An integrator that equips the cable tunnels of industrial plants needs a battery inspection robot that hangs from a ceiling rail. Its present customer, a chemical fibre plant, has 200 m of tunnel where a cable fire can start unseen. The robot patrols, sends visible and thermal pictures by radio, and carries a hanging dry-powder extinguisher to the fire. The first run of rail and the charging point come with it.

Every site wants other instruments and settings, so the integrator must reach the electronics without taking the robot off its rail. A dead robot must be pushed home by hand. This is a mid-priced product: cost matters, but after reliable patrols.

The maker is a sheet-metal and machining shop. Its orders are too few to pay for injection moulds or press tools, and its deburring drum takes only short pieces.

| Need | Target or limit |
|---|---|
| Volume | 60 a year |
| Rail route | bends of 1.8 m radius, slope changes of 5 m radius, 10% gradient |
| Speed | 1 m/s |
| Running time | 2.5 h a charge, at 24 V and 180 W |
| Extinguisher, given | 290 mm across, 7.7 kg filled, hung by its top boss |
| Robot mass, with extinguisher | 50 kg at most |
| Width, with charging point | 450 mm at most |
| Depth below rail | 550 mm at most |
| View | 360° round at 60°/s; 20° up to straight down at 40°/s |
| Ceiling fixing, given | pairs of M12 drop rods 300 mm apart, up to 8 mm out of place |
| Knocks | 150 N sideways on the camera head, 250 N up on the stop button |
| End of line | run-in at 1 m/s without damage |
| Surroundings | up to 40 °C, dust, dripping and splashing water |
| Powder release | not by any single fault |

**Design reasoning**

**What the tunnel asks of the carriage**

I budget 42.8 kg: body 17.8, four bogies 7.9, travel drive 4.5, head 3.5, and trailer with extinguisher 9.1. Three cases size the rest.

- Climbing: 42 N for the 10% gradient, 21 N to gain speed at 0.5 m/s², 13 N for rolling at 3%. Together 76 N.
- Wheel load: 29.7 kg on the carriage's four wheels is 73 N each. If one wheel carries a whole bogie, doubled for shock, it sees about 300 N.
- Run-in: 42.8 kg at 1 m/s is 21 J.

**Choices that the bends and the gradient settle**

| Choice | Taken | Alternative | Why it loses |
|---|---|---|---|
| Extinguisher | on a trailer behind a drawbar | one rigid body over both | end bogies 876 mm apart put the rail 438²/3600 = 53 mm off the middle in a 1.8 m bend |
| Traction | two wheels pinching the rail's web | driving one bogie's load wheels | 146 N × 0.42 friction = 61 N, under the 76 N needed |
| Wires to the head | slip ring | cable loop with end stops | the view must swing back a full turn, 6 s at 60°/s |
| Covers | bent sheet | moulded shells | 60 a year can't carry the tools |

**Rail and bogies**

The extruded rail has a 100 mm running flange, a 40 mm hollow web and a lipped upper flange 110 mm wide. Lengths of 1,200 mm meet with 1 mm gaps. Each grows 0.55 mm in 20 K, and its own sliding splice takes that up. Hanger slots give 10 mm each way, along and across.

Each bogie has two 52 mm load wheels on one axle line, four side rollers and two guide wheels, with 1 mm of play a side. It swivels on a king post; the carriage's two stand 206 mm either side of its middle. Rail keepers stand 4 mm clear of the flange. A 5 m slope change takes (269² − 206²)/10,000 = 3.0 mm of that at the outer keeper's far end.

**Pinching a web that wanders**

In a 1.8 m bend the web lies (206² − 60²)/3600 = 10.8 mm off the middle at the drives. Each drive therefore sits on a swing arm with 14 mm of travel, and one spring screw draws the arms together so that the pair floats. The spring gives 145 N, or 145 × 138/90 = 222 N at each wheel.

A 60 W motor with a 12:1 gearbox gives 0.19 × 12 × 0.9 = 2 N m, or 50 N on an 80 mm wheel; the pair gives 100 N. Traction in the worse direction eases the pinch to 187 N, so the wheels slip at 2 × 0.42 × 187 = 157 N. The friction value needs testing. Twenty-four turns of a star knob slacken the spring, and on the level the robot can be pushed home. The gear motors have spring-applied brakes.

**A head that turns without end**

Both axes use a 42 mm stepper and a 16:80 belt stage.

| Axis | Needed | Available |
|---|---|---|
| Pan | 3.5 kg at 50 mm radius, brought to 60°/s in 0.2 s: 0.05 N m, plus seal drag | 1.05 N m |
| Tilt | 1.4 kg even 10 mm off its axis: 0.14 N m | 0.65 N m |

The 150 N knock acts 207.5 mm below the lower pan bearing. With 31 mm between the bearings, that one takes 1,154 N and the upper one 1,004 N. In the yoke, 150 N × 181 mm pries the 8 mm arm off its disc over a 4 mm heel, which puts 3.4 kN in each of two M4 screws. This is the head's most loaded joint.

The camera ball is cast aluminium because it is sealed and must shed its heat through the skin. Its parting faces and trunnion bores are machined.

**Stopping, and not firing by mistake**

The stop button acts through a safety relay: drives lose power, brakes close, and cameras and radio stay on. Restarting needs a separate reset button. The initiator's circuit needs two relays, one armed by the computer and one fired by the controller. At rest the first cuts and shorts both legs.

At each end two rubber buffers of 100 N/mm meet the bogie's legs. They give 14.5 mm and pass 1,450 N each to a 6 mm steel bracket.

**Pieces and how they are made**

| Family | Material | Process | What it asks of the shape |
|---|---|---|---|
| Rail | aluminium 6063 | extruded, sawn, drilled | one section throughout |
| Lid, shell, nose, tail | aluminium 5052, 2 mm | laser, bent, corners welded | flat faces, single bends |
| Bulkheads, floor | aluminium 5052, 2 and 3 mm | laser, bent | flanges for stiffness and screws |
| Hangers, stop brackets | steel S235 | laser, bent, powder coated; the hangers are too long for the drum, so the mill breaks their edges | one thickness each |
| Cross brackets, cheeks, drive arms, yoke arms, cradle | aluminium 6061 | milled | few set-ups; where two dowels locate a joint, one enters a slot |
| Posts, axles, shafts | stainless 303 | turned | seats on one axis |
| Rollers, guide wheels | acetal | turned | bores for bearings or a shoulder screw |
| Tyres | polyurethane | cast on turned hubs | bare lands for the mould to grip |
| Ball halves | aluminium A356 | sand cast, milled | draft, fillets, 3.5 mm walls |
| Head base, yoke covers, cheek caps | PA12 | powder printed, painted | double curves without tools |

Motors, bearings, belts, slip ring, cameras, battery, computer, controller, radio, charger and extinguisher are bought. Four circuit boards are made for the robot.

**Leads that let covers drop**

Nose and tail plug in at the bulkheads on leads long enough to lower the cover first. The belly lamps' lead loops outside from a plug on the lid. Head leads run down the hollow pan shaft; a loose turn in one cheek takes up the tilt before the cable enters the hollow trunnion.

**Building and reaching it**

The base plate comes first, with lid, posts, boots, two bogies and the drive arms. Bulkheads hang from it, then the floor with the finished head, the equipment panels and the battery. Covers follow, then the trailer. The robot runs onto the rail before the second buffers go on, and the extinguisher is hung last.

On the rail, the shell drops after four screws and one plug. Each equipment panel then lifts off sideways after four more and its plugs, so the integrator can refit it on a bench.

**Check against the brief**

The model doesn't yet have the clamp for pushing the robot home that this table calls for.

| Target | Verdict |
|---|---|
| 60 a year | met: no injection moulds or press tools, though rail, tyres, roof boots and ball need simpler ones; unit cost not costed |
| Bends 1.8 m | to be tested; drives use 10.8 of 14 mm; the model has straight rail only, so curved lengths for bends and slope changes must be drawn |
| Slope changes 5 m | to be tested; keepers use 3.0 of 4 mm |
| 10% gradient | met by calculation for the motors: 76 N, and 13 N more to roll the two pinched drive wheels at 3%, of 100 N; the grip needs a friction of 38/205 = 0.19, to be tested on wet rail |
| 1 m/s | met: 250 rpm × π × 80 mm = 1.05 m/s |
| 2.5 h at 180 W | to be tested; 24 V × 20 Ah / 180 W = 2.7 h |
| Extinguisher | met: 290 mm across, its 76 N hung by the boss on an M16 stud with an M8 locking pin |
| 50 kg | met: 42.8 kg, to be weighed |
| 450 mm wide | met: 386 mm, 401 mm at the charging point |
| 550 mm deep | met on straight rail: 545.5 mm; not shown over the crest of a 5 m slope change, where the ball hangs (206² − 24²)/10,000 = 4.2 mm lower, at 549.7 mm. Tolerances and tyre wear must be added up against the last 0.3 mm. Raising the ball costs thermal view, so the buyer must be asked which limit may give |
| View | missed in part: to the rear the extinguisher hides about 28° of the round from about 12° above level, and its nozzle about 4° from about 3°; for the thermal camera, 43 mm above the ball's axis, both begin about 4° lower. The axes themselves turn far enough, with endless pan and 25° up to 90° down; speeds to be tested. The tail's corners, 389 mm out, set the ball's height: to look under them at 20° up, the thermal camera needs the axis 43/cos 20° + 389 × tan 20° = 187 mm below them. It lies 186 mm below, which gives 19.8°; one millimetre more would break the depth limit over a crest. With the ball 54 mm higher, that camera would meet the tail from 13° up and the stop button from 12°. The gas probe stands 268 mm from the pan axis and clears the line at 20° by 3 mm; at 307 mm it would reach 11 mm into it. The yoke's covers slope back at 45° above the ball, as an upright front would hide the thermal picture from 5° above its middle. A question to the buyer: may the part behind the extinguisher be viewed as the robot passes it, instead of from every standpoint? |
| Drop rods 8 mm out | met: 10 mm |
| 150 N on head | to be tested; bearing and screw loads are worked out above, but the preload that keeps the M4 joint shut isn't set yet; the 54 mm that the ball hangs lower for its view raise the load on each of the two M4 screws from 2.4 to 3.4 kN |
| 250 N on stop button | to be tested; the nose's underside is propped on the floor |
| Run-in at 1 m/s | to be tested; 2.9 kN in all, and the body hangs below the buffers, so it also pitches and loads wheels and keepers, by an amount to be calculated before release |
| 40 °C, dust, splashes | to be tested; the temperature inside the closed body, battery included, is still to be estimated |
| Pictures by radio | not shown; reception along the 200 m must be measured on site, and access points placed to suit |
| Single fault | not shown; two relays in series, each with its own master, but a data lead joins the masters, so a fault analysis must prove that neither can work both relays |
| Pushed home by hand | missed on a gradient: the knob frees both drive wheels, but the brakes then no longer grip the rail, and the robot can run away into someone. A clamp must be added that stays latched open on patrol, is set on the rail before the knob is turned and then opens only while the pusher holds its lever; it must hold well over the slope's 42 N. Its place, spring, lever and latch have to be worked out. Until then the knob may be turned on level rail only |
| Electronics reached on the rail | met: shell and panels come off there |

**Weak spots**

- The yoke drains and is not jet-tight, so the robot must not be hosed down.
- With the lamps on at 40 °C, the camera board may reach 99 to 117 °C under its resistors, an estimate to be measured first. This stays open: a switching lamp driver must replace them, or their heat be led into the cradle.
- Pan and tilt have neither brake nor encoder, and must find home after every stop.
- On a 5 m slope change the drive arms clear the rail by only about 2 mm.
- Robot, two rail lengths and fittings come to about 65 kg, over the 57 kg I allowed for the set. Rail and hangers must lose 8 kg, or the buyer, not yet asked, must agree to the heavier set.

design.py (build123d, millimetres) builds the pieces and their assembly, and ends with product, the parts list, where each made piece names the folder of its shop programs. Its other words: bodies: what moves as one, the first standing still; joins: how the copies of a body hold; joints: a tree, each at 0 in the pose drawn; stops: copies that meet at the end of a range; loops: pins that close a linkage; couples: gears, screws, belts and cables; springs: their two ends; cables: drawn only; order: each copy with the way it comes from, and how far; show: about six seconds of the product at work; stands: false if it is held, hung or bolted down; mounted: what a wall, door or bench holds; along: threaded on before the wire is fixed; yearly: how many are made in a year; spec: the ratings, loads, sizes and flows of such a product; drives: what moves each axis; tools: tool points with their payload. Part 1 of 5:

FILE: design.py
"""Rail-mounted tunnel inspection robot: carriage on a ceiling rail, pan-tilt camera head, extinguisher on a trailer."""
import functools
import math

from build123d import *


# ---------------------------------------------------------------- pose; heights below count from the belly
BELLY = 249.5  # above the lowest point of the head
PAN_Y, TILT_Z = -24, -172  # so low that the thermal camera looks under the tail's corners
PAN_POSE, TILT_POSE = -10, 8
TILT_UP, TILT_DOWN = -25, 90

# ---------------------------------------------------------------- threads: pitch, clearance hole, hole for a clinch nut
PITCH = {3: 0.5, 4: 0.7, 5: 0.8, 6: 1, 8: 1.25, 10: 1.5, 12: 1.75, 16: 2}
CLEAR = {3: 3.4, 4: 4.5, 5: 5.5, 6: 6.6, 8: 9, 10: 11, 12: 13.5, 16: 17}
CLINCH = {3: 4.2, 4: 5.4, 5: 6.4}
SUNK_D = {3: 6.8, 6: 13.6}  # countersinks
N7, K6, H6 = -0.015, 0.01, -0.008  # bearing seats: tight in a bore, tight on a shaft, a push fit on a shaft
PIN_FIT, ACETAL_FIT = -0.02, -0.08  # a reamed hole that grips an m6 pin; a bearing's seat in acetal
PIN_SLIP, PIN_FLOAT = 0.02, 0.5  # of two dowels the second enters a slot: its play across, and its room each way along

# ---------------------------------------------------------------- rail
RAIL_Z, RAIL_H, RAIL_W, RAIL_TOP_W, RAIL_FLANGE = 296, 80, 100, 110, 6
RAIL_WEB, RAIL_WALL, RAIL_LIP = 40, 3.5, 16  # hollow web, and the lips that the side rollers run on
RAIL_LINE_X = 35
SPACER_W = 40
RAIL_L, RAIL_JOINT, HANGER_PITCH = 1200, 318, 600
RAIL_GAP = 1  # at each splice, which slides as far each way; a length grows 0.55 in 20 K
RAIL_YS = [RAIL_JOINT + y * (RAIL_L + RAIL_GAP) / 2 for y in (-1, 1)]
RAIL_REACH = RAIL_L + RAIL_GAP / 2
HANGER_YS = [middle + y * HANGER_PITCH / 2 for middle in RAIL_YS for y in (-1, 1)]
SPLICE, SPLICE_HOLES = (25, 170, 12), (25, 65)  # a bar inside the web, and its screws from each rail end
SLIDER_W, SLIDER_CAP, SLIDER_PLAY = 12, 4, 0.1
HANGER_L, HANGER_W, HANGER_H, HANGER_T = 366, 80, 48, 3
HANGER_BOLT_X, SPACER_H, FITTING_XS, FITTING_Z = 38, 18, (152, 171), 18
ROD_X, ROD_L, ROD_BELOW, HANGER_SHIFT = 150, 100, 25, 10  # M12 drop rods set the height; slots let the rail shift each way
STOP_T, STOP_SET, BUFFER_X, BUFFER_DROP, BUFFER_L = 6, 94, 68, 30, 30  # 43 kg at 1 m/s press the buffers in by 14, with 2.9 kN
TAG, TAG_YS = (25, 50, 2), (-100, 700)  # position tags under the rail
PAD, PAD_GAP, PAD_LIFT = (26, 120, 62), 14, 6  # charging receiver and transmitter

# ---------------------------------------------------------------- body
SHEET, BEND = 2, 2
FOLD = SHEET + BEND
ROOF, BAND = 240, 28
LID_W, LID_FRONT, LID_REAR, LID_CORNER = 161, 306, 351, 48
HULL_W, HULL_FRONT, HULL_REAR, HULL_CORNER = 158.5, 303.5, 348.5, 46.5
HULL_LOW, HULL_TOP, HULL_END, HULL_SLIT, SILL_W = 14, 234, 181, 0.5, 100
SHELL_W, SHELL_L, SHELL_SHOULDER, SHELL_NECK = 176, 190, 200, 210
LID_TAPE, END_TAPE, END_GAP = (9, 6), (10, 4), 2.7  # foam, wide and thick; each is squeezed by a third
SIDE_SEAL, SIDE_SQUEEZE, CORNER_PAD = (12, 7, 198), 2, (6, 12, 5)
LIP_W, LIP_L, LIP_SCREW_Y, LIP_SCREW_Z = LID_W - SHEET, HULL_END - END_GAP, 125, 223
WELL_D, WELL_WALL, WELL_H, WELL_SEAL = 190, 3, 14, (13, 12)  # shuts the head's opening off from the equipment
BELLY_LAMPS = [(x, y) for x in (-138, 138) for y in (-168, 168)]
GRILLE_Z, GRILLE_D, GRILLE_T, GRILLE_PITCH, SPEAKER_PCD = 167, 68, 1.5, 6, 59.4
RANGER_Z, RANGER_D, RANGER_SCREW = 68, 25, 17
STOP_Y = -272
RESET_Y = -220  # behind the stop button, in reach from the walkway and away from the wheels
TOGGLES = [(-129, -213), (129, -213)]
PROBE = (116, 218)  # near enough to the head to stay above the thermal camera's view
LOOP_X, LOOP_Y, LOOP_LOW, LAMP_SOCKET = -208, -168, 188, (-136, -160)
PLUG_RISE, PLUG_ARM = {8: 15.5, 12: 22}, {8: 24, 12: 30}  # angled M8 and M12 plugs in their sockets
BASE_T, BASE_W, BASE_WIDE = 8, 105, 122  # base plate
BASE_Z = ROOF - SHEET - BASE_T
BULKHEAD_Y, BULKHEAD_W = 184, HULL_W - SHEET  # inner frame
FLOOR_Z, FLOOR_T, FLOOR_W = 24, 3, 150
FLOOR_TOP = FLOOR_Z + FLOOR_T
FRAME_SCREW_Y, TOP_SCREW_XS, FLOOR_SCREW_XS = 171, (-88, -30, 30, 88), (-60, 60)
HULL_SCREW_Y, HULL_SCREW_ZS = 203, (60, 185)
PANEL_X, PANEL_L, PANEL_LOW, PANEL_TOP, PANEL_SCREW_Y, PANEL_SCREW_ZS = 106, 360, 60, 210, 168, (72, 198)
CLEAT_LEG, CLEAT_SCREW_X = 26, 93
BATTERY, BATTERY_PLUG_XS, BATTERY_PLUG_Z = (176, 110, 135), (-25, 0, 25), 118
BATTERY_Y = BULKHEAD_Y + SHEET
STRAP_W, STRAP_TOP_Z, STRAP_FOOT_Y = 60, 188, 314
TAG_READER_Y, CHARGER_AT, AERIALS = -95, (133, -40), [(-135, 150), (135, 150)]  # roof fittings
ROOF_GLAND, TRAILER_SOCKETS, DRAIN_AT = (-130, 250), [(-100, 310), (100, 310)], (0, 150)
# equipment on the two panels: centre along, centre up, width, height, depth
COMPUTER, ROUTER, CONTROLLER = (80, 145, 150, 110, 34), (-95, 175, 110, 60, 26), (-90, 107, 130, 64, 34)
SERVO_DRIVER, CONVERTER, SAFETY_RELAY = (100, 98, 110, 66, 32), (0, 100, 70, 50, 24), (-100, 175, 100, 60, 26)
POWER_BOARD, HEAD_BOARD = (60, 174, 170, 72), (-100, 98, 110, 66)
BOARD_T, BOARD_LIFT, BOARD_EDGE, MIDDLE_POSTS = 1.6, 6, 5, [(12, -31), (12, 31)]
WAY_X, WAY_Z, WAY_D = 55, 195, 16.2  # in the bulkheads, for three sockets and a grommet
POWER_PLUGS = {"battery": (74, -14), "drives": (74, 14), "converter": (-45, -29), "head": (-60, -29), "trigger": (0, -29), "arm": (-60, 26), "extinguisher": (-44, 27), "nose": (-78, -12), "relay": (-78, 15)}
HEAD_PLUGS = {"supply": (47, 12), "link": (47, -10), "pan motor": (-24, -26), "pan home": (28, -26), "tilt": (17, 26)}
SADDLE = (28, 14, 21)  # the room in a cable saddle
FLOOR_SADDLES, CROSS_SADDLES, ROOF_SADDLES = [(x, y) for x in (-85, 85) for y in (-110, 20)], [(-30, 125), (30, 125)], [(0, -55), (0, 105)]
TRAILER_SADDLES = [(0, 445), (0, 625)]

# ---------------------------------------------------------------- posts; heights count from the roof
FOOT_D, FOOT_SPIGOT, COLLAR_D, COLLAR_Z, FOOT_CORD = 28, 16, 36, 4.5, 2  # each stands on the bare plate, and seals on the lid with an O-ring
PLATE_WASHER_T = 4  # a hardened washer bridges the spigot's hole under the plate

# ---------------------------------------------------------------- bogies; heights count from the roof
TRAILER_Y, TRAILER_BASE = 580, 180
BOGIE_YS = (-206, 206, TRAILER_Y - TRAILER_BASE / 2, TRAILER_Y + TRAILER_BASE / 2)
BRACKET_W, BRACKET_L, BRACKET_H, BRACKET_LEG, BRACKET_WEB = 168, 128, 49, 31, 5
BRACKET_LOW, BRACKET_SILL, BRACKET_PAD, BRACKET_RIB, BRACKET_BOSS = 6.5, 35, 12, (8, 22), 42  # hollowed behind its legs
KING_D, KING_BUSH, KING_FLANGE, KING_TOP, KING_WELL = 20, (23, 11.5), (30, 1.5), 36, 35
CHEEK_T, CHEEK_L, CHEEK_STEP, CHEEK_H, CHEEK_CROWN = 27, 100, 42, 56, 26
CHEEK_X, CHEEK_SCREW_Y, CHEEK_DOWEL_Y, CHEEK_DOWEL_DEPTH, SPIGOT_D, SPIGOT_L = (BRACKET_W - CHEEK_T) / 2, 29, 43, 8, 12, 18
SIDE_PLAY = 1  # a side; the extrusion may be 0.55 a side wider or narrower
ROLLER_D, ROLLER_H, ROLLER_Y = 24, 37, 38
ROLLER_X = (RAIL_TOP_W + ROLLER_D) / 2 + SIDE_PLAY
GUIDE_D = 2 * (ROLLER_X - SIDE_PLAY) - RAIL_W
ROLLER_BEARING, ROLLER_BEARING_ZS = (10, 19, 5), (25, 32)  # two sealed 6800 bearings, level with the rail's lip
ROLLER_FOOT, ROLLER_STEM, ROLLER_STUD, GUIDE_SHOULDER = (16, 5), 12.5, 15, 12  # the post's hexagon, stem and M8 stud
WHEEL_D, WHEEL_W, WHEEL_HUB_D, WHEEL_X, HUB_LAND = 52, 24, 44, 26, 2  # the mould grips each hub by the lands beside its tyre
TYRE_FLAT = 0.2  # by which every tyre flattens under its load
AXLE_Z = RAIL_Z + RAIL_FLANGE + WHEEL_D / 2 - ROOF - TYRE_FLAT
CHEEK_ARCH = (GUIDE_D + 6, 22)  # the guide wheel runs under it
KEEPER_Y, KEEPER_T, KEEPER_H, KEEPER_PLAY, KEEPER_LIP, KEEPER_SCREW_XS = 57, 12, 26, 4, 32, (62, 76)
READER_SCREWS = [(-2, -8.5), (-2, 8.5)]
TRAVEL = (RAIL_JOINT - RAIL_REACH + STOP_SET + BUFFER_L + BRACKET_L / 2 - BOGIE_YS[0], RAIL_JOINT + RAIL_REACH - STOP_SET - BUFFER_L - BRACKET_L / 2 - BOGIE_YS[3])
TOW_YS, TOW_Z, ROD_END_W, TOW_REACH = (322, 398), 15, 14, (48, 43)  # a male and a female rod end make the drawbar
TOW_WASHER_D, TOW_WASHER_T, TOW_WASHER_NOSE = 20, 4, (13, 2)  # the nose matches the ball's flat face (ISO 12240-4, series K)
REAR_RANGER, REAR_RANGER_DIP, REAR_RANGER_SCREWS = (152, -62), 20, [(-12, 118), (12, 118)]  # its 30 degree beam passes under the hangers
VESSEL_D, VESSEL_TOP, VESSEL_PIN_Z = 290, 185, 173

# ---------------------------------------------------------------- travel drive
DRIVE_D, DRIVE_W, DRIVE_HUB_D, DRIVE_Y = 80, 28, 72, 60
DRIVE_X, DRIVE_SWING = (RAIL_WEB + DRIVE_D) / 2, 14
TYRE_PEGS, TYRE_PEG_D, TYRE_PEG_L = 18, 3, 3  # the tyre fills these holes in the hub's groove; each takes 5 N in a braked stop
BOOT_WALL, BOOT_FOLD, BOOT_CREST, BOOT_TROUGH, BOOT_CUFF = 1, 8, 15, 4, (10, 19)  # a rolling fold of 42 spans 33 at the arm's stop; heights count from the roof
BOOT_RING, BOOT_PCD, BOOT_FLANGE, BOOT_SQUEEZE, BOOT_TIE = (98, 118, 4), 108, 2, 0.3, (4.8, 1.3)
ARM_Z, ARM_BOSS_D, ARM_BOSS_H, ARM_H, ARM_PIVOT, ARM_TAIL, ARM_TAIL_W = ROOF + COLLAR_Z + 1, 60, 44, 30, 90, 48, 20
ARM_NECK_H, ARM_EYE = ARM_BOSS_H - ARM_H, 24  # but for its eye, the arm stands clear above the boot
ARM_SWING = math.degrees(math.asin(DRIVE_SWING / ARM_PIVOT))
GEARBOX_D, GEARBOX_PCD, GEARBOX_PILOT, GEARBOX_PILOT_H = 56, 47, 32, 3
DRIVE_SEAT = 32.02  # G7; retaining compound fixes the upper bearing in it, and the lower one floats
DRIVE_WAVE = 1.6  # the wave washer under the lower bearing takes up the stack's tolerance
DRIVE_BEARING_ZS = (GEARBOX_PILOT_H + DRIVE_WAVE, 30)
DRIVE_SEAT_Z, DRIVE_KEY_Z, DRIVE_SET_Z = 66, 74, 21
KEY_W, KEY_L, KEY_FLOOR, KEY_ROOF = 4, 10, 3.5, 7.8  # DIN 6885 on a shaft of 12
SPRING_Z, SPRING_FITTED, SPRING_FREE, SPRING_D, SPRING_WIRE, SPRING_COILS = ARM_NECK_H + ARM_H / 2, 66, 90, 25, 3, 11  # 145 N; it pinches with 222 N, and pulls 157 N the worse way before it slips
SPRING_SINK, PINCH_WASHER_T, PINCH_NUT_D, PINCH_SEAT, PINCH_THREAD = 2, 3, 14, 5, 50
PINCH_RELEASE, KNOB_SPIGOT, KNOB_PIN = 28, 10, (2, 10)  # the spring is slack after 24 turns, and a lock nut ends the screw's way after 28
PINCH_GRIP = 2 * DRIVE_X - PINCH_SEAT + ARM_TAIL_W / 2 - SPRING_SINK + SPRING_FITTED + PINCH_WASHER_T

# ---------------------------------------------------------------- head
DISH_R, DISH_H, DISH_SCREW_X, DISH_HOLE = 132, 35, 116, 168
YOKE_R, YOKE_WALL, YOKE_GAP, YOKE_SEAM, YOKE_TOP, VAULT_R = 78, 2.5, 46, -161, 9, 79
DISC_T, YOKE_ARM_T, YOKE_ARM_R, YOKE_SCREW_Y, YOKE_DOWEL_Y = 6, 8, 50, 38, 26
YOKE_ARM_X = YOKE_GAP + YOKE_ARM_T
COVER_SCREW_Z, COVER_BOSS, CAP_SCREW, TILT_SEAL_T = -15, 4, (26, -28), 2
SIGHT_W, SIGHT_RISE = 42, 44  # half the width of the covers' slope, and where it would meet the pan axis, above the tilt axis
BALL_R, BALL_W, BALL_WALL, FACE_Y, FACE_CROWN, BALL_SPLIT, GASKET_T, GASKET_GAP = 77.5, 44.5, 3.5, -54, 320, -30, 2, 1.4
# The ball is cast in aluminium and sheds the heat: 9.6 W warm its skin by 13 K, the zoom camera's case by 20 and the lamp board by 22
CAST_DRAFT, CAST_FILLET, BALL_EAR, EAR_L, FACE_BACK = 2, 3, 5, 13, -48.5  # inside the castings
HUB_X, HUB_R, HUB_FRONT, HUB_TOP = 31.5, 23, -19, 30  # a pad inside each flat takes its trunnion and the cradle, all in blind threads
ZOOM_WINDOW, THERMAL_WINDOW = (41, 0, -52.5), (30, 43, -48.5)  # diameter, height, front face
LAMPS, LAMP_D, LAMP_Y = [(-20.5, -44), (0, -47), (20.5, -44)], 15, -48.5
FACE_SCREWS = [(-35, 44), (35, 44), (-36, -36), (36, -36)]
LAMP_BOARD_Y, LAMP_BOARD_Z, LAMP_BOARD, LAMP_SCREWS = -35, -42, (60, 26), [(-24, -33), (24, -33), (-10.5, -51), (10.5, -51)]
LAMP_BLOCK, LAMP_PAD_T, LAMP_PLUG_Z, DESICCANT = (-35.5, -27), 0.5, -34, (40, 30, 7)  # the block's back and top
LAMP_LAND = LAMP_BOARD_Y - BOARD_T - LAMP_PAD_T
TILT_SEAT, TILT_FLOAT_SEAT, TILT_WAVE = 26 + N7, 26, 1.4  # the motor's side locates the ball; on the other a wave washer takes up the width
CRADLE_W, CRADLE_Z, CRADLE_LOW, CRADLE_YS, CRADLE_WALL, CRADLE_BRIDGE = 28, 29, 8, (-24, 44), 2.5, 3
LUG_W, LUG_Y, LUG_X, LUG_SCREW_Z, LUG_DOWEL_Z, CAMERA_PAD = 40, -17, 36, 23, 13, (30, 66, 2.5)  # the cradle's two lugs bear on milled seats
TRUNNION_PCD, TRUNNION_FLANGE, TRUNNION_SINK, TRUNNION_PILOT, TRUNNION_RING = 29, 38, 3, 20, (17, 2)  # the O-ring is squeezed by a quarter in the reamed bore
BUNG = (12, 41, 51)  # its bore, and where it lies
CAMERA_BOARD, CAMERA_BOARD_Y, CAMERA_BOARD_LIFT = (62, 38), 28, 5
CAMERA_PLUGS = {"main": (-12, 15.5), "zoom": (12, 15.5), "thermal": (0, -5), "lamps": (25, -3)}
TURN_R, TURN_Z, CONNECTOR, CONNECTOR_AT = 30, 19.5, (10.5, 36), (26, 54, 15)  # the cable's loose turn and its connector, on the cable arm
ZOOM_SCREWS, THERMAL_SCREWS = [(x, y) for x in (-19, 19) for y in (14, 36)], [(-8, -10), (8, -10)]
TRUNNION_FLAT, PAN_FLAT = (8, 6), (14.5, 14)  # from the axis, and their length
STOP_PIN_R, HALL_R = 21, 28
STOP_PINS = [(-STOP_PIN_R * math.cos(math.radians(a)), -STOP_PIN_R * math.sin(math.radians(a))) for a in (TILT_UP - 12, TILT_DOWN + 12)]
# belt stages of pan and tilt: GT2, 6 wide, 310 long
BELT_PITCH, BELT_W, PINION_TEETH, PULLEY_TEETH, BELT_C = 2, 6, 16, 80, 105
PULLEY_L, BELT_Z, TILT_PULLEY_X, PAN_PULLEY_Z = 15, 10.5, 71.5, 76
NEMA_S, NEMA_P, NEMA_PILOT = 42.3, 31, 22  # NEMA 17 flange
NEMA_HOLES = [(x * NEMA_P / 2, y * NEMA_P / 2) for x in (-1, 1) for y in (-1, 1)]
HOUSING_TOP, HOUSING_PCD, HOUSING_TOP_PCD, HOUSING_SPIGOT, PAN_BEARING_ZS = 70, 76, 52, 56, (32, 63)
PAN_FLANGE_PCD, PAN_PILOT, MOTOR_PLATE_T, SLIP_RING_PCD, STATOR_FLATS, PILLAR_X, PILLAR_H = 45, 28, 4, 36, 6, 35, 25
PLATE_TOP = HOUSING_TOP + MOTOR_PLATE_T

UP = (Align.CENTER, Align.CENTER, Align.MIN)
DOWN = (Align.CENTER, Align.CENTER, Align.MAX)
X, Y, Z = Vector(1, 0, 0), Vector(0, 1, 0), Vector(0, 0, 1)


# ================================================================ sketch and feature helpers
def seat(x, y, z, way=Z):
    """A place whose z axis points out of the work; on upright faces its y axis points up."""
    return Plane((x, y, z), x_dir=X if abs(way.Z) > 0.99 else Z.cross(way), z_dir=way).location


def circle_of(pcd, count, start=45):
    return [(pcd / 2 * math.cos(math.radians(start + 360 * k / count)), pcd / 2 * math.sin(math.radians(start + 360 * k / count))) for k in range(count)]


def outline(points):
    """A face through (x, y) corners; a third number rounds the corner, or chamfers it if negative."""
    corners, ends, edges = [Vector(*p[:2]) for p in points], [], []
    for k, (corner, point) in enumerate(zip(corners, points)):
        size = point[2] if len(point) > 2 else 0
        back, on = (corners[k - 1] - corner).normalized(), (corners[(k + 1) % len(points)] - corner).normalized()
        half = math.radians(back.get_angle(on)) / 2
        reach = size / math.tan(half) if size > 0 else -size
        ends.append((corner + back * reach, corner + on * reach))
        if size > 0:
            edges.append(Edge.make_three_point_arc(ends[-1][0], corner + (back + on).normalized() * size * (1 / math.sin(half) - 1), ends[-1][1]))
        elif size < 0:
            edges.append(Edge.make_line(*ends[-1]))
    edges += [Edge.make_line(a[1], b[0]) for a, b in zip(ends, ends[1:] + ends[:1]) if (a[1] - b[0]).length > 1e-6]
    face = Face(Wire(edges))
    return face if face.normal_at().Z > 0 else -face


def mirrored(half):
    """The corners of an outline that is symmetric about x = 0, from those of its right half."""
    return half + [(-p[0], *p[1:]) for p in half[::-1]]


def half_section(points):
    """The (radius, height) outline of a round piece."""
    return Plane.XZ * outline(points)


def strip(points, t=SHEET, r=BEND):
    """The section of a bent sheet: one face runs through the points, the metal lies on its left."""
    line = [Vector(*p) for p in points]
    left = [Z.cross((b - a).normalized()) for a, b in zip(line, line[1:])]
    near, far = [], []
    for k, p in enumerate(line):
        before, after = left[max(k - 1, 0)], left[min(k, len(left) - 1)]
        q, turn = p + (before + after) * (t / (1 + before.dot(after))), before.cross(after).Z
        radii = (0, 0) if abs(turn) < 1e-9 else (r + t, r) if turn > 0 else (r, r + t)
        near.append((p.X, p.Y, radii[0]))
        far.append((q.X, q.Y, radii[1]))
    return outline(near + far[::-1])


def flange(edge, leg_way, inward, span, leg, t=SHEET, r=BEND):
    """A square bend and its leg, on the outer edge through that point. The leg is a length, or an outline along and up from the edge."""
    plane = Plane(edge, x_dir=leg_way.cross(inward), z_dir=inward)
    if not isinstance(leg, list):
        leg = [(span[0], r + t), (span[1], r + t), (span[1], leg, 3), (span[0], leg, 3)]
    with BuildPart() as part:
        extrude(plane * outline(leg), amount=t, dir=inward)
        with BuildSketch(Plane(plane.from_local_coords((span[0], 0, 0)), x_dir=leg_way, z_dir=plane.x_dir)):
            with Locations((r + t, r + t)):
                Circle(r + t)
                Circle(r, mode=Mode.SUBTRACT)
            Rectangle(r + t, r + t, align=Align.MIN, mode=Mode.INTERSECT)
        extrude(amount=span[1] - span[0])
    return part.part


def holes(places, d, depth):
    with Locations(*places):
        Cylinder(d / 2, depth, align=DOWN, mode=Mode.SUBTRACT)


def tapped(places, size, depth):
    """Blind threads, drilled three pitches deeper."""
    holes(places, size, depth)
    holes(places, size - PITCH[size], depth + 3 * PITCH[size])


def dowel_slots(places, d, depth, turn=0):
    """Slots that point at the first dowel's round hole: they clock the piece, whatever the distance between the two pins."""
    with BuildSketch(*places) as slots:
        SlotCenterToCenter(2 * PIN_FLOAT, d + PIN_SLIP, rotation=turn)
    extrude(slots.sketch, amount=-depth, mode=Mode.SUBTRACT)


def lead_in(places, d, size=0.5):
    with Locations(*places):
        Cone(d / 2, d / 2 + size, size, align=DOWN, mode=Mode.SUBTRACT)


def on_level(points, z, way=Z):
    return [seat(x, y, z, way) for x, y in points]


def corners_of(unit, edge):
    """The four fixing points of a box or board, about its own centre."""
    return [(x * (unit[2] / 2 - edge), y * (unit[3] / 2 - edge)) for x in (-1, 1) for y in (-1, 1)]


# ================================================================ rail
def rail_section():
    web, top, edge, lip = RAIL_WEB / 2, RAIL_H - RAIL_FLANGE, RAIL_TOP_W / 2, RAIL_H - RAIL_LIP
    outer = mirrored([(RAIL_LINE_X - 1.5, 0), (RAIL_LINE_X - 0.5, 1), (RAIL_LINE_X + 0.5, 1), (RAIL_LINE_X + 1.5, 0), (RAIL_W / 2, 0, 0.8), (RAIL_W / 2, RAIL_FLANGE, 0.8), (web, RAIL_FLANGE, 2),
                      (web, top, 2), (edge - RAIL_WALL, top, 2), (edge - RAIL_WALL, lip, 0.8), (edge, lip, 0.8), (edge, RAIL_H, 0.8)])
    return outline(outer) - outline(mirrored([(web - RAIL_WALL, RAIL_FLANGE, 2), (web - RAIL_WALL, top, 2)]))


STOP_YS = [RAIL_JOINT + y * (RAIL_REACH - STOP_SET) for y in (-1, 1)]
STOP_BOLTS = [(0, STOP_SET - y) for y in SPLICE_HOLES]
SPLICE_SCREWS = [(0, side * (y + RAIL_GAP / 2)) for side in (-1, 1) for y in SPLICE_HOLES]
SLIDER_Y, SLIDER_PITCH = (sum(SPLICE_HOLES) + RAIL_GAP) / 2, SPLICE_HOLES[1] - SPLICE_HOLES[0]
HANGER_BOLTS = [(x * HANGER_BOLT_X, y) for y in HANGER_YS for x in (-1, 1)]
HANGER_RODS = [(x * ROD_X, y) for y in HANGER_YS for x in (-1, 1)]
HANGER_Z = RAIL_H + SPACER_H


def make_rail():
    with BuildPart() as rail:
        extrude(Plane.XZ * rail_section(), amount=RAIL_L / 2, both=True)
        holes([(x * HANGER_BOLT_X, y * HANGER_PITCH / 2, RAIL_H) for x in (-1, 1) for y in (-1, 1)], CLEAR[8], RAIL_FLANGE)
        with Locations([seat(0, side * (RAIL_L / 2 - y), 0, -Z) for side in (-1, 1) for y in SPLICE_HOLES]):  # for the splice or the end stop
            CounterSinkHole(CLEAR[6] / 2, SUNK_D[6] / 2, RAIL_FLANGE, 90)
    return rail.part


def make_splice_bar():  # screwed to one length, it slides in the next and keeps their running flanges level
    with BuildPart() as bar:
        Box(*SPLICE, align=UP)
        holes(on_level(SPLICE_SCREWS[:2], SPLICE[2]), 6, SPLICE[2])
        with BuildSketch():
            with Locations((0, SLIDER_Y)):
                SlotCenterToCenter(SLIDER_PITCH + 2 * RAIL_GAP, SLIDER_W + SLIDER_PLAY, rotation=90)
        extrude(amount=SPLICE[2], mode=Mode.SUBTRACT)
    return bar.part


def make_splice_slider():  # its tongue is screwed down on the rail, and is taller than the bar, which stays free under its cap
    tongue = SPLICE[2] + SLIDER_PLAY
    with BuildPart() as slider:
        with BuildSketch():
            SlotCenterToCenter(SLIDER_PITCH, SLIDER_W, rotation=90)
        extrude(amount=tongue)
        with Locations((0, 0, tongue)):
            Box(SPLICE[0], SLIDER_PITCH + SLIDER_W + 4, SLIDER_CAP, align=UP)
        holes([(0, y * SLIDER_PITCH / 2, tongue + SLIDER_CAP) for y in (-1, 1)], 6, tongue + SLIDER_CAP)
    return slider.part


def make_hanger():
    with BuildPart() as hanger:
        side = HANGER_W / 2
        extrude(Plane.YZ * strip([(-side, HANGER_H), (-side, 0), (side, 0), (side, HANGER_H)], HANGER_T, HANGER_T), amount=HANGER_L / 2, both=True)
        with BuildSketch():
            with Locations([(x * HANGER_BOLT_X, 0) for x in (-1, 1)]):
                SlotCenterToCenter(2 * HANGER_SHIFT, CLEAR[8], rotation=90)
            with Locations([(x * ROD_X, 0) for x in (-1, 1)]):
                SlotCenterToCenter(2 * HANGER_SHIFT, CLEAR[12])
        extrude(amount=HANGER_T, mode=Mode.SUBTRACT)
        holes([seat(side_x * x, side, FITTING_Z, Y) for side_x in (-1, 1) for x in FITTING_XS], CLEAR[5], HANGER_W)
    return hanger.part


def make_charger_bracket():  # hangs from a hanger's end, and holds the transmitter beside the robot's way
    face, back = CHARGER_AT[0] + 1.5 * PAD[0] + PAD_GAP + HANGER_T, HANGER_W / 2 + HANGER_T
    low, fold = ROOF + PAD_LIFT - RAIL_Z - HANGER_Z, 2 * HANGER_T
    with BuildPart() as bracket:
        plate = [(back - PAD[1], low + 4, 4), (back - fold, low + 4, 4), (back - fold, HANGER_H), (back - 40, HANGER_H, 10), (back - PAD[1], low + PAD[2], 10)]
        extrude(Plane.YZ.offset(face) * outline(plate), amount=HANGER_T, dir=-X)
        add(flange((face, back, 0), -X, -Y, (0, HANGER_H), face - FITTING_XS[0] + 10, HANGER_T, HANGER_T))
        holes([seat(x, back, FITTING_Z, Y) for x in FITTING_XS], CLEAR[5], HANGER_T)
        holes([seat(face, back - PAD[1] / 2 + y * 45, low + PAD[2] / 2, X) for y in (-1, 1)], CLEAR[4], HANGER_T)
    return bracket.part


def make_hanger_spacer():
    with BuildPart() as spacer:
        Box(RAIL_W, SPACER_W, SPACER_H, align=UP)
        holes([(x * HANGER_BOLT_X, 0, SPACER_H) for x in (-1, 1)], CLEAR[8], SPACER_H)
    return spacer.part


def make_stop_bracket():
    with BuildPart() as bracket:
        extrude(Plane.YZ * strip([(20, 0), (0, 0), (0, -46)], STOP_T, STOP_T), amount=BRACKET_W / 2, both=True)
        extrude(outline(mirrored([(BRACKET_W / 2, 20), (20, STOP_SET, 5)])), amount=-STOP_T)
        holes(STOP_BOLTS, CLEAR[6], STOP_T)
        holes([seat(x * BUFFER_X, 0, -BUFFER_DROP, -Y) for x in (-1, 1)], CLEAR[8], STOP_T)
    return bracket.part


# ================================================================ bogies and trailer
def post_foot(bore):
    """The lower part of a post's outline: the spigot in its plate, the foot on it, and the collar over the lid."""
    low, spigot, gap = BASE_Z - ROOF + 0.5, FOOT_SPIGOT / 2 - 0.02, 0.75 * FOOT_CORD
    return [(bore / 2, low), (spigot, low, -0.5), (spigot, -SHEET), (FOOT_D / 2, -SHEET), (FOOT_D / 2, gap), (COLLAR_D / 2, gap), (COLLAR_D / 2, COLLAR_Z, -0.5)]


def make_king_post():  # the body hangs from the washer on its top
    r = KING_D / 2 - 0.02
    with BuildPart() as post:
        revolve(half_section(post_foot(10.5) + [(r, COLLAR_Z), (r, KING_TOP, -0.8), (5.25, KING_TOP)]), Axis.Z)
    return post.part


def make_tow_post():
    top = TOW_Z - ROD_END_W / 2
    with BuildPart() as post:
        revolve(half_section(post_foot(10.1) + [(7, COLLAR_Z), (7, top, -0.3), (5.05, top)]), Axis.Z)
    return post.part


def make_tow_washer():  # the nose lets the rod end tilt, and the flange keeps its eye captive
    nose, step = TOW_WASHER_NOSE
    with BuildPart() as washer:
        revolve(half_section([(5.05, 0), (nose / 2, 0), (nose / 2, step), (TOW_WASHER_D / 2, step), (TOW_WASHER_D / 2, TOW_WASHER_T), (5.05, TOW_WASHER_T)]), Axis.Z)
    return washer.part


def make_cross_bracket():
    inner, (rib, rib_low) = BRACKET_W / 2 - BRACKET_LEG, BRACKET_RIB
    with BuildPart() as bracket:
        with Locations((0, 0, BRACKET_LOW)):
            Box(BRACKET_W, BRACKET_L, BRACKET_H - BRACKET_LOW, align=UP)
        with BuildSketch(Plane.XY.offset(BRACKET_LOW)):  # the channel, on both sides of the boss and its rib
            Rectangle(2 * inner, BRACKET_L + 20)
            Rectangle(2 * inner, rib, mode=Mode.SUBTRACT)
            fillet(vertices().filter_by(lambda v: abs(v.Y) < rib), 9)
            Circle(BRACKET_BOSS / 2, mode=Mode.SUBTRACT)
            fillet(vertices().filter_by(lambda v: abs(v.X) < BRACKET_BOSS / 2), 9)
        extrude(amount=BRACKET_H - BRACKET_WEB - BRACKET_LOW, mode=Mode.SUBTRACT)
        with BuildSketch(Plane.XY.offset(BRACKET_LOW)):  # between the legs, up to the rib and the sills
            Rectangle(BRACKET_W, BRACKET_L - 2 * BRACKET_PAD)
            Circle(BRACKET_BOSS / 2, mode=Mode.SUBTRACT)
        extrude(amount=rib_low - BRACKET_LOW, mode=Mode.SUBTRACT)
        with Locations([(x * (BRACKET_W / 2 - 10), 0, BRACKET_LOW) for x in (-1, 1)]):
            Box(2 * BRACKET_LEG, BRACKET_L - 2 * BRACKET_PAD, BRACKET_SILL - BRACKET_LOW, align=UP, mode=Mode.SUBTRACT)
        top, well = [(0, 0, BRACKET_H)], KING_TOP - KING_FLANGE[1]
        holes(top, KING_BUSH[0], BRACKET_H)  # H7, for two flanged bushes
        holes(top, KING_WELL, BRACKET_H - well)
        lead_in([(0, 0, well), seat(0, 0, BRACKET_LOW, -Z)], KING_BUSH[0])
        holes([(0, KING_WELL / 2 - 2, well)], 3, well)  # drains the well
        holes([(x * CHEEK_X, y * CHEEK_SCREW_Y, BRACKET_H) for x in (-1, 1) for y in (-1, 1)], CLEAR[6], BRACKET_H - BRACKET_SILL)
        holes([(x * CHEEK_X, y * CHEEK_DOWEL_Y, BRACKET_H) for x in (-1, 1) for y in (-1, 1)], 5 + PIN_FIT, BRACKET_H - BRACKET_SILL)
        holes([(x * ROLLER_X, 0, BRACKET_H) for x in (-1, 1)], 6, BRACKET_H - BRACKET_SILL)
        tapped([(side * x, KEEPER_Y, BRACKET_H) for side in (-1, 1) for x in KEEPER_SCREW_XS], 4, 11)
    return bracket.part


def make_cheek():
    axle = AXLE_Z - BRACKET_H
    with BuildPart() as cheek:
        profile = mirrored([(CHEEK_ARCH[0] / 2, CHEEK_ARCH[1]), (CHEEK_ARCH[0] / 2, 0), (CHEEK_L / 2, 0), (CHEEK_L / 2, CHEEK_STEP), (CHEEK_CROWN / 2, CHEEK_STEP), (CHEEK_CROWN / 2, CHEEK_H)])
        extrude(Plane.YZ * outline(profile), amount=CHEEK_T / 2, both=True)
        inner = [seat(-CHEEK_T / 2, 0, axle, -X)]
        holes(inner, SPIGOT_D, SPIGOT_L + 0.5)  # H7, for the axle
        holes(inner, SPIGOT_D - 0.2, SPIGOT_L + 1.7)
        holes(inner, CLEAR[6], CHEEK_T)
        lead_in(inner, SPIGOT_D)
        tapped(on_level([(0, -CHEEK_SCREW_Y), (0, CHEEK_SCREW_Y)], 0, -Z), 6, 13)
        dowels = on_level([(0, -CHEEK_DOWEL_Y), (0, CHEEK_DOWEL_Y)], 0, -Z)
        holes(dowels[:1], 5, CHEEK_DOWEL_DEPTH)  # H7
        holes(dowels[:1], 4.8, CHEEK_DOWEL_DEPTH + 1.2)
        dowel_slots(dowels[1:], 5, CHEEK_DOWEL_DEPTH, 90)
        tapped([(ROLLER_X - CHEEK_X, y * ROLLER_Y, CHEEK_STEP) for y in (-1, 1)], 8, ROLLER_STUD + 2)
        tapped(on_level(READER_SCREWS, CHEEK_H), 3, 7)
    return cheek.part


def make_axle():
    collar, r = BRACKET_W / 2 - CHEEK_T - WHEEL_X, (10 + H6) / 2
    with BuildPart() as axle:
        revolve(half_section([(0, -2.8), (r, -2.8, -0.5), (r, -1.1), (4.8, -1.1), (4.8, 0), (r, 0), (r, WHEEL_W), (7, WHEEL_W), (7, WHEEL_W + 3), (9, WHEEL_W + 3, -0.5), (9, collar),
                              (SPIGOT_D / 2 - 0.01, collar), (SPIGOT_D / 2 - 0.01, collar + SPIGOT_L, -0.5), (0, collar + SPIGOT_L)]), Axis.Z)  # 6000 bearing seat, DIN 471 groove
        tapped([(0, 0, collar + SPIGOT_L)], 6, 14)
    return axle.part


def make_wheel_hub():
    rim, bore = WHEEL_HUB_D / 2, (26 + N7) / 2
    with BuildPart() as hub:
        revolve(half_section([(bore, 0, -0.5), (rim, 0), (rim, 9), (rim - 1, 9), (rim - 1, WHEEL_W - 9), (rim, WHEEL_W - 9), (rim, WHEEL_W), (bore, WHEEL_W, -0.5), (bore, WHEEL_W - 8), (11, WHEEL_W - 8),
                              (11, 8), (bore, 8)]), Axis.Z)  # two 6000 bearing seats; the groove keys the tyre
    return hub.part


def tyre_section(d, hub_d, width):
    rim, far = hub_d / 2, width - HUB_LAND
    return half_section([(rim, HUB_LAND), (d / 2, HUB_LAND, 1.5), (d / 2, far, 1.5), (rim, far), (rim, width - 9), (rim - 1, width - 9), (rim - 1, 9), (rim, 9)])


def make_wheel_tyre():
    with BuildPart() as tyre:
        revolve(tyre_section(WHEEL_D, WHEEL_HUB_D, WHEEL_W), Axis.Z)
    return tyre.part


def make_roller_post():  # its hexagon is a wide seat on the cheek
    (across, foot), r, stem = ROLLER_FOOT, (ROLLER_BEARING[0] + H6) / 2, ROLLER_STEM / 2
    stud = [(0, -ROLLER_STUD), (4, -ROLLER_STUD, -0.8), (4, -3.3), (3.2, -2.5), (3.2, 0)]
    journal = [(r, ROLLER_BEARING_ZS[0]), (r, ROLLER_H), (4.8, ROLLER_H), (4.8, ROLLER_H + 1.1), (r, ROLLER_H + 1.1), (r, ROLLER_H + 2.8, -0.5), (0, ROLLER_H + 2.8)]  # 6800 bearing seat, DIN 471 groove
    with BuildPart() as post:
        revolve(half_section(stud + [(stem, 0), (stem, ROLLER_BEARING_ZS[0])] + journal), Axis.Z)
        with BuildSketch():
            RegularPolygon(across / 2, 6, major_radius=False)
        extrude(amount=foot)
    return post.part


def make_roller_spacer():  # between the two inner rings
    bore, _, width = ROLLER_BEARING
    with BuildPart() as spacer:
        Cylinder(ROLLER_STEM / 2, ROLLER_BEARING_ZS[1] - ROLLER_BEARING_ZS[0] - width, align=UP)
        Hole(bore / 2 + 0.05)
    return spacer.part


def make_side_roller():  # its skirt hangs clear of the post, and drains
    _, d, width = ROLLER_BEARING
    rim, bore, skirt, (low, high) = ROLLER_D / 2, (d + ACETAL_FIT) / 2, d / 2 + 0.5, ROLLER_BEARING_ZS
    with BuildPart() as roller:
        revolve(half_section([(skirt, 0.5), (rim, 0.5, -0.5), (rim, ROLLER_H, 1.2), (bore, ROLLER_H, -0.3), (bore, high), (bore - 1, high), (bore - 1, low + width), (bore, low + width), (bore, low - 0.5),
                              (skirt, low - 1.5)]), Axis.Z)
    return roller.part


def make_guide_wheel():  # on an ISO 7379 shoulder screw of 8, whose head sinks into it
    rim, top = GUIDE_D / 2, GUIDE_SHOULDER + 2.5
    with BuildPart() as wheel:
        revolve(half_section([(4.05, 0.2, -0.4), (rim, 0.2, -0.8), (rim, top, -0.8), (7, top), (7, GUIDE_SHOULDER - 0.2), (4.05, GUIDE_SHOULDER - 0.2)]), Axis.Z)
    return wheel.part


def make_rail_keeper():  # stands clear of the flange and its joints; it stops a jump, and catches the bogie if a wheel fails
    low, edge, back = RAIL_Z - ROOF - BRACKET_H - KEEPER_PLAY, RAIL_W / 2 + KEEPER_PLAY, BRACKET_W / 2 - 1
    high = low + RAIL_FLANGE + 2 * KEEPER_PLAY
    with BuildPart() as keeper:
        profile = [(KEEPER_LIP, 0), (back, 0), (back, KEEPER_H, 2), (KEEPER_LIP, KEEPER_H, 2), (KEEPER_LIP, high, 1), (edge, high, 1), (edge, low, 1), (KEEPER_LIP, low, 1)]
        extrude(Plane.XZ * outline(profile), amount=KEEPER_T / 2, both=True)
        holes([(x, 0, KEEPER_H) for x in KEEPER_SCREW_XS], CLEAR[4], KEEPER_H)
    return keeper.part


def make_trailer_plate():
    tow, half = TOW_YS[1] - TRAILER_Y, TRAILER_BASE / 2
    with BuildPart() as plate:
        extrude(outline(mirrored([(18, tow - 18, 10), (34, -half, 50), (40, 0, 50), (22, REAR_RANGER_SCREWS[0][1] + 10, 8)])), amount=-BASE_T)
        holes([(0, tow), (0, -half), (0, half)], FOOT_SPIGOT, BASE_T)  # H7
        holes([(0, 0, 0)], CLEAR[16], BASE_T)
        holes(REAR_RANGER_SCREWS, 4, BASE_T)
    return plate.part


def ranger_holes(place):
    holes([place], RANGER_D + 0.4, SHEET)
    holes([place * Pos(0, y * RANGER_SCREW) for y in (-1, 1)], CLEAR[3], SHEET)


RANGER_FACE = Pos(0, *REAR_RANGER) * Rot(-REAR_RANGER_DIP, 0, 0) * seat(0, 0, 0, Y)


def make_ranger_bracket():
    top = -SHEET - BASE_T
    rise = (top - REAR_RANGER[1]) / math.cos(math.radians(REAR_RANGER_DIP))
    wall = [tuple((RANGER_FACE * Pos(0, up)).position)[1:] for up in (-26, rise)]
    with BuildPart() as bracket:
        extrude(Plane.YZ * strip([*wall, (REAR_RANGER_SCREWS[0][1] - 10, top)]), amount=20, both=True)
        holes(on_level(REAR_RANGER_SCREWS, top), CLEAR[4], SHEET)
        ranger_holes(RANGER_FACE)
    return bracket.part


def make_hanger_stud():
    low, top = VESSEL_PIN_Z - VESSEL_TOP - 11, BASE_Z - VESSEL_TOP
    with BuildPart() as stud:
        revolve(half_section([(0, low), (9.9, low, -1), (9.9, 0), (12, 0, -0.5), (12, top), (6.5, top), (6.5, top + 4), (8, top + 5.5), (8, top + 28, -1.5), (0, top + 28)]), Axis.Z)  # M16 above
        holes([seat(12, 0, VESSEL_PIN_Z - VESSEL_TOP, X)], 8.2, 24)
    return stud.part


# ================================================================ travel drive
def make_drive_arm():
    with BuildPart() as arm:
        with BuildSketch() as plan:
            Circle(ARM_BOSS_D / 2)
            with Locations((0, -ARM_PIVOT / 2)):
                SlotCenterToCenter(ARM_PIVOT, 30, rotation=90)
            RectangleRounded(ARM_TAIL_W, 2 * (ARM_TAIL + 16), 2)
            fillet([v for v in plan.vertices() if abs(math.hypot(v.X, v.Y) - ARM_BOSS_D / 2) < 0.01 and abs(v.Y) > 20], 9)
        extrude(amount=ARM_BOSS_H)
        with BuildSketch(Plane.XY.offset(ARM_H)):  # the beam is lower than boss and tail, so that its post passes under the rail
            Rectangle(2 * ARM_BOSS_D, 2 * ARM_PIVOT, align=(Align.CENTER, Align.MAX))
            Circle(ARM_BOSS_D / 2, mode=Mode.SUBTRACT)
        extrude(amount=ARM_NECK_H, mode=Mode.SUBTRACT)
        with BuildSketch():  # room for the boot, whose cuff sits on the neck
            with Locations((0, ARM_EYE - ARM_PIVOT)):
                Rectangle(2 * ARM_BOSS_D, 2 * ARM_PIVOT, align=(Align.CENTER, Align.MIN))
            Circle(GEARBOX_D / 2, mode=Mode.SUBTRACT)
        extrude(amount=ARM_NECK_H, mode=Mode.SUBTRACT)
        under = [seat(0, 0, 0, -Z)]
        holes(under, DRIVE_SEAT, DRIVE_BEARING_ZS[1] + 7)  # both 6804 bearings slide in, and the gearbox's pilot
        holes(under, 28, ARM_BOSS_H)  # H7, for the shaft seal
        lead_in([(0, 0, ARM_BOSS_H)], 28)
        lead_in(under, DRIVE_SEAT)
        holes([(0, -ARM_PIVOT, ARM_H)], 18, ARM_H)  # H7, for two flanged bushes
        lead_in([(0, -ARM_PIVOT, ARM_H), seat(0, -ARM_PIVOT, 0, -Z)], 18)
        gearbox_screws = on_level(circle_of(GEARBOX_PCD, 4), ARM_BOSS_H)
        holes(gearbox_screws, CLEAR[4], ARM_BOSS_H)
        holes(gearbox_screws, 8, 12)
        holes([seat(ARM_BOSS_D / 2, 0, DRIVE_SET_Z, X)], 8, 16)  # the key reaches the set screw here; an M8 plug shuts it
        holes([(0, ARM_TAIL, ARM_BOSS_H)], PINCH_NUT_D, ARM_H)  # H7
        tail = [seat(-ARM_TAIL_W / 2, ARM_TAIL, SPRING_Z, -X)]
        holes(tail, 12, ARM_TAIL_W)
        holes(tail, SPRING_D + 1, SPRING_SINK)
    return arm.part


def make_drive_shaft():
    top, r, (low, high) = DRIVE_SEAT_Z + DRIVE_W - 1, (20 + K6) / 2, DRIVE_BEARING_ZS
    with BuildPart() as shaft:
        revolve(half_section([(0, 33.5), (6, 33.5), (6, low, -0.5), (r, low, -0.5), (r, low + 7), (11.8, low + 7), (11.8, high), (r, high), (r, ARM_BOSS_H + 2, -1), (8, ARM_BOSS_H + 2, 0.8), (8, DRIVE_SEAT_Z),
                              (5.99, DRIVE_SEAT_Z), (5.99, top, -0.5), (0, top)]), Axis.Z)  # two 6804 bearing seats and the seal's land; the bore takes the gearbox's shaft
        tapped([(0, 0, top)], 5, 10)
        holes([seat(12, 0, DRIVE_SET_Z, X)], 5, 8)
        with BuildSketch(Plane.YZ.offset(KEY_FLOOR)):  # DIN 6885 keyway
            with Locations((0, DRIVE_KEY_Z)):
                SlotOverall(KEY_L, KEY_W, rotation=90)
        extrude(amount=KEY_W, mode=Mode.SUBTRACT)
    return shaft.part


TYRE_KEYS = [Rot(0, 0, 360 * (k + 0.5) / TYRE_PEGS) * seat(DRIVE_HUB_D / 2 - 1, 0, DRIVE_W / 2, X) for k in range(TYRE_PEGS)]


def make_drive_hub():  # its rim is blasted and primed for the tyre
    rim = DRIVE_HUB_D / 2
    with BuildPart() as hub:
        revolve(half_section([(6, 0, -0.5), (rim, 0), (rim, 9), (rim - 1, 9), (rim - 1, DRIVE_W - 9), (rim, DRIVE_W - 9), (rim, DRIVE_W), (6, DRIVE_W, -0.5)]), Axis.Z)
        Box(KEY_ROOF, KEY_W, DRIVE_W, align=(Align.MIN, Align.CENTER, Align.MIN), mode=Mode.SUBTRACT)  # DIN 6885 keyway
        holes(on_level(circle_of(41, 6, 30), DRIVE_W), 14, DRIVE_W)
        holes(TYRE_KEYS, TYRE_PEG_D, TYRE_PEG_L)
    return hub.part


def make_drive_tyre():
    with BuildPart() as tyre:
        revolve(tyre_section(DRIVE_D + 2 * TYRE_FLAT, DRIVE_HUB_D, DRIVE_W), Axis.Z)
        with Locations(TYRE_KEYS):
            Cylinder(TYRE_PEG_D / 2, TYRE_PEG_L, align=DOWN)
    return tyre.part

def make_pivot_post():
    clip = COLLAR_Z + ARM_H + 2.2
    with BuildPart() as post:
        foot = post_foot(0)
        revolve(half_section(foot + [(7.98, COLLAR_Z), (7.98, clip), (7.6, clip), (7.6, clip + 1.1), (7.98, clip + 1.1), (7.98, clip + 3.5, -0.8), (0, clip + 3.5)]), Axis.Z)  # DIN 471 groove
        tapped([seat(0, 0, foot[0][1], -Z)], 8, 16)
    return post.part


def make_pinch_screw():  # its shoulder sets the pinch; 24 turns of the knob free the wheels, so that a dead robot can be pushed home, on level rail only until it has a clamp
    end = PINCH_GRIP + KNOB_SPIGOT
    with BuildPart() as screw:
        revolve(half_section(shank(6, PINCH_THREAD)[:2] + [(3, -3), (2.3, -2.3), (2.3, 0), (4, 0), (4, PINCH_GRIP), (2.98, PINCH_GRIP), (2.98, end, -0.6), (0, end)]), Axis.Z)  # M6, and the knob's spigot
        holes([seat(3, 0, PINCH_GRIP + KNOB_SPIGOT / 2, X)], KNOB_PIN[0], 6)
    return screw.part


def make_pinch_nut():  # a barrel that turns in the tail of one arm
    with BuildPart() as nut:
        revolve(half_section([(0, 1), (PINCH_NUT_D / 2 - 0.03, 1, -0.5), (PINCH_NUT_D / 2 - 0.03, ARM_H - 1, -0.5), (0, ARM_H - 1)]), Axis.Z)
        side = [seat(-PINCH_NUT_D / 2, 0, ARM_H / 2, -X)]
        holes(side, 6, PINCH_NUT_D)
        holes(side, 9, PINCH_NUT_D / 2 - PINCH_SEAT)
    return nut.part


def make_pinch_washer():  # centres the spring, and the knob turns on it
    spigot = SPRING_D / 2 - SPRING_WIRE - 0.3
    with BuildPart() as washer:
        revolve(half_section([(4.1, -4), (spigot, -4, -1), (spigot, 0), (SPRING_D / 2 + 1, 0), (SPRING_D / 2 + 1, PINCH_WASHER_T, -0.5), (4.1, PINCH_WASHER_T)]), Axis.Z)
    return washer.part


def make_pinch_spring():
    with BuildPart() as spring:
        Cylinder(SPRING_D / 2, SPRING_FITTED, align=UP)
        holes([(0, 0, SPRING_FITTED)], SPRING_D - 2 * SPRING_WIRE, SPRING_FITTED)
    return spring.part


BOOT_SCREWS = circle_of(BOOT_PCD, 6, 0)


def make_roof_boot():  # as moulded; its flange is clamped on the lid and its cuff tied on the arm, so nothing slides
    neck, (low, high), bend = GEARBOX_D / 2, BOOT_CUFF, (BOOT_FOLD - BOOT_WALL) / 2
    inner, middle, outer = neck + BOOT_WALL, neck + BOOT_FOLD + 2, neck + 2 * BOOT_FOLD + 3
    fold = [(neck, high), (neck, BOOT_TROUGH, bend + BOOT_WALL), (middle + BOOT_WALL, BOOT_TROUGH, bend + BOOT_WALL), (middle + BOOT_WALL, BOOT_CREST - BOOT_WALL, bend), (outer - BOOT_WALL, BOOT_CREST - BOOT_WALL, bend),
            (outer - BOOT_WALL, 0, 1), (BOOT_RING[1] / 2, 0), (BOOT_RING[1] / 2, BOOT_FLANGE), (outer, BOOT_FLANGE, 1), (outer, BOOT_CREST, bend + BOOT_WALL), (middle, BOOT_CREST, bend + BOOT_WALL),
            (middle, BOOT_TROUGH + BOOT_WALL, bend), (inner, BOOT_TROUGH + BOOT_WALL, bend), (inner, high - 1.5), (inner + 0.7, high - 0.8), (inner + 0.7, high)]
    with BuildPart() as boot:
        revolve(half_section(fold), Axis.Z)
        holes(on_level(BOOT_SCREWS, BOOT_FLANGE), CLEAR[3], BOOT_FLANGE)
    return boot.part


def make_boot_ring():
    bore, d, thick = BOOT_RING
    with BuildPart() as ring:
        Cylinder(d / 2, thick, align=UP)
        holes([(0, 0, thick)], bore, thick)
        holes(on_level(BOOT_SCREWS, thick), CLEAR[3], thick)
    return ring.part


# ================================================================ frame and covers
DRIVES = [(x * DRIVE_X, DRIVE_Y) for x in (1, -1)]
PIVOTS = [(x, y - ARM_PIVOT) for x, y in DRIVES]
ROOF_SCREWS = [(x + u, y + v) for x, y in DRIVES for u, v in BOOT_SCREWS]
ROOF_POSTS = [*[(0, y) for y in BOGIE_YS[:2]], *PIVOTS, (0, TOW_YS[0])]
TAG_SCREWS = [(x * 22, TAG_READER_Y) for x in (-1, 1)]
CHARGER_SCREWS = [(CHARGER_AT[0], CHARGER_AT[1] + y * 45) for y in (-1, 1)]
TOP_SCREWS = [(x, y * FRAME_SCREW_Y) for y in (-1, 1) for x in TOP_SCREW_XS]
FLOOR_SCREWS = [(x, y * FRAME_SCREW_Y) for y in (-1, 1) for x in FLOOR_SCREW_XS]


def roof_holes(depth):
    """What passes through both the lid and the base plate."""
    with BuildSketch() as slots:  # their ends stop the drives
        with Locations([(x, y + ARM_PIVOT * math.cos(math.radians(ARM_SWING))) for x, y in PIVOTS]):
            SlotCenterToCenter(2 * DRIVE_SWING - 6, GEARBOX_D + 6)
    extrude(slots.sketch, amount=-depth, mode=Mode.SUBTRACT)
    holes(TAG_SCREWS, CLEAR[4], depth)
    holes([(0, TAG_READER_Y)], 14, depth)


def make_base_plate():
    with BuildPart() as plate:
        with BuildSketch():
            add(outline(mirrored([(30, BOGIE_YS[0] - 26, 20), (BASE_W, -190, 15), (BASE_W, DRIVE_Y - 80, 30), (BASE_WIDE, DRIVE_Y - 35, 30), (BASE_WIDE, DRIVE_Y + 35, 30), (BASE_W, DRIVE_Y + 80, 30), (BASE_W, 190, 15),
                                  (38, 240, 40), (22, TOW_YS[0] + 18, 10)])))
            with Locations((0, -137), (0, 138)):
                RectangleRounded(160, 40, 12, mode=Mode.SUBTRACT)
        extrude(amount=-BASE_T)
        roof_holes(BASE_T)
        holes(ROOF_POSTS, FOOT_SPIGOT, BASE_T)  # H7
        holes(TOP_SCREWS, 5, BASE_T)
        holes(ROOF_SCREWS, 3, BASE_T)
    return plate.part


LID_PLAN = mirrored([(LID_W - LID_CORNER, -LID_FRONT), (LID_W, LID_CORNER - LID_FRONT), (LID_W, LID_REAR - LID_CORNER), (LID_W - LID_CORNER, LID_REAR)])
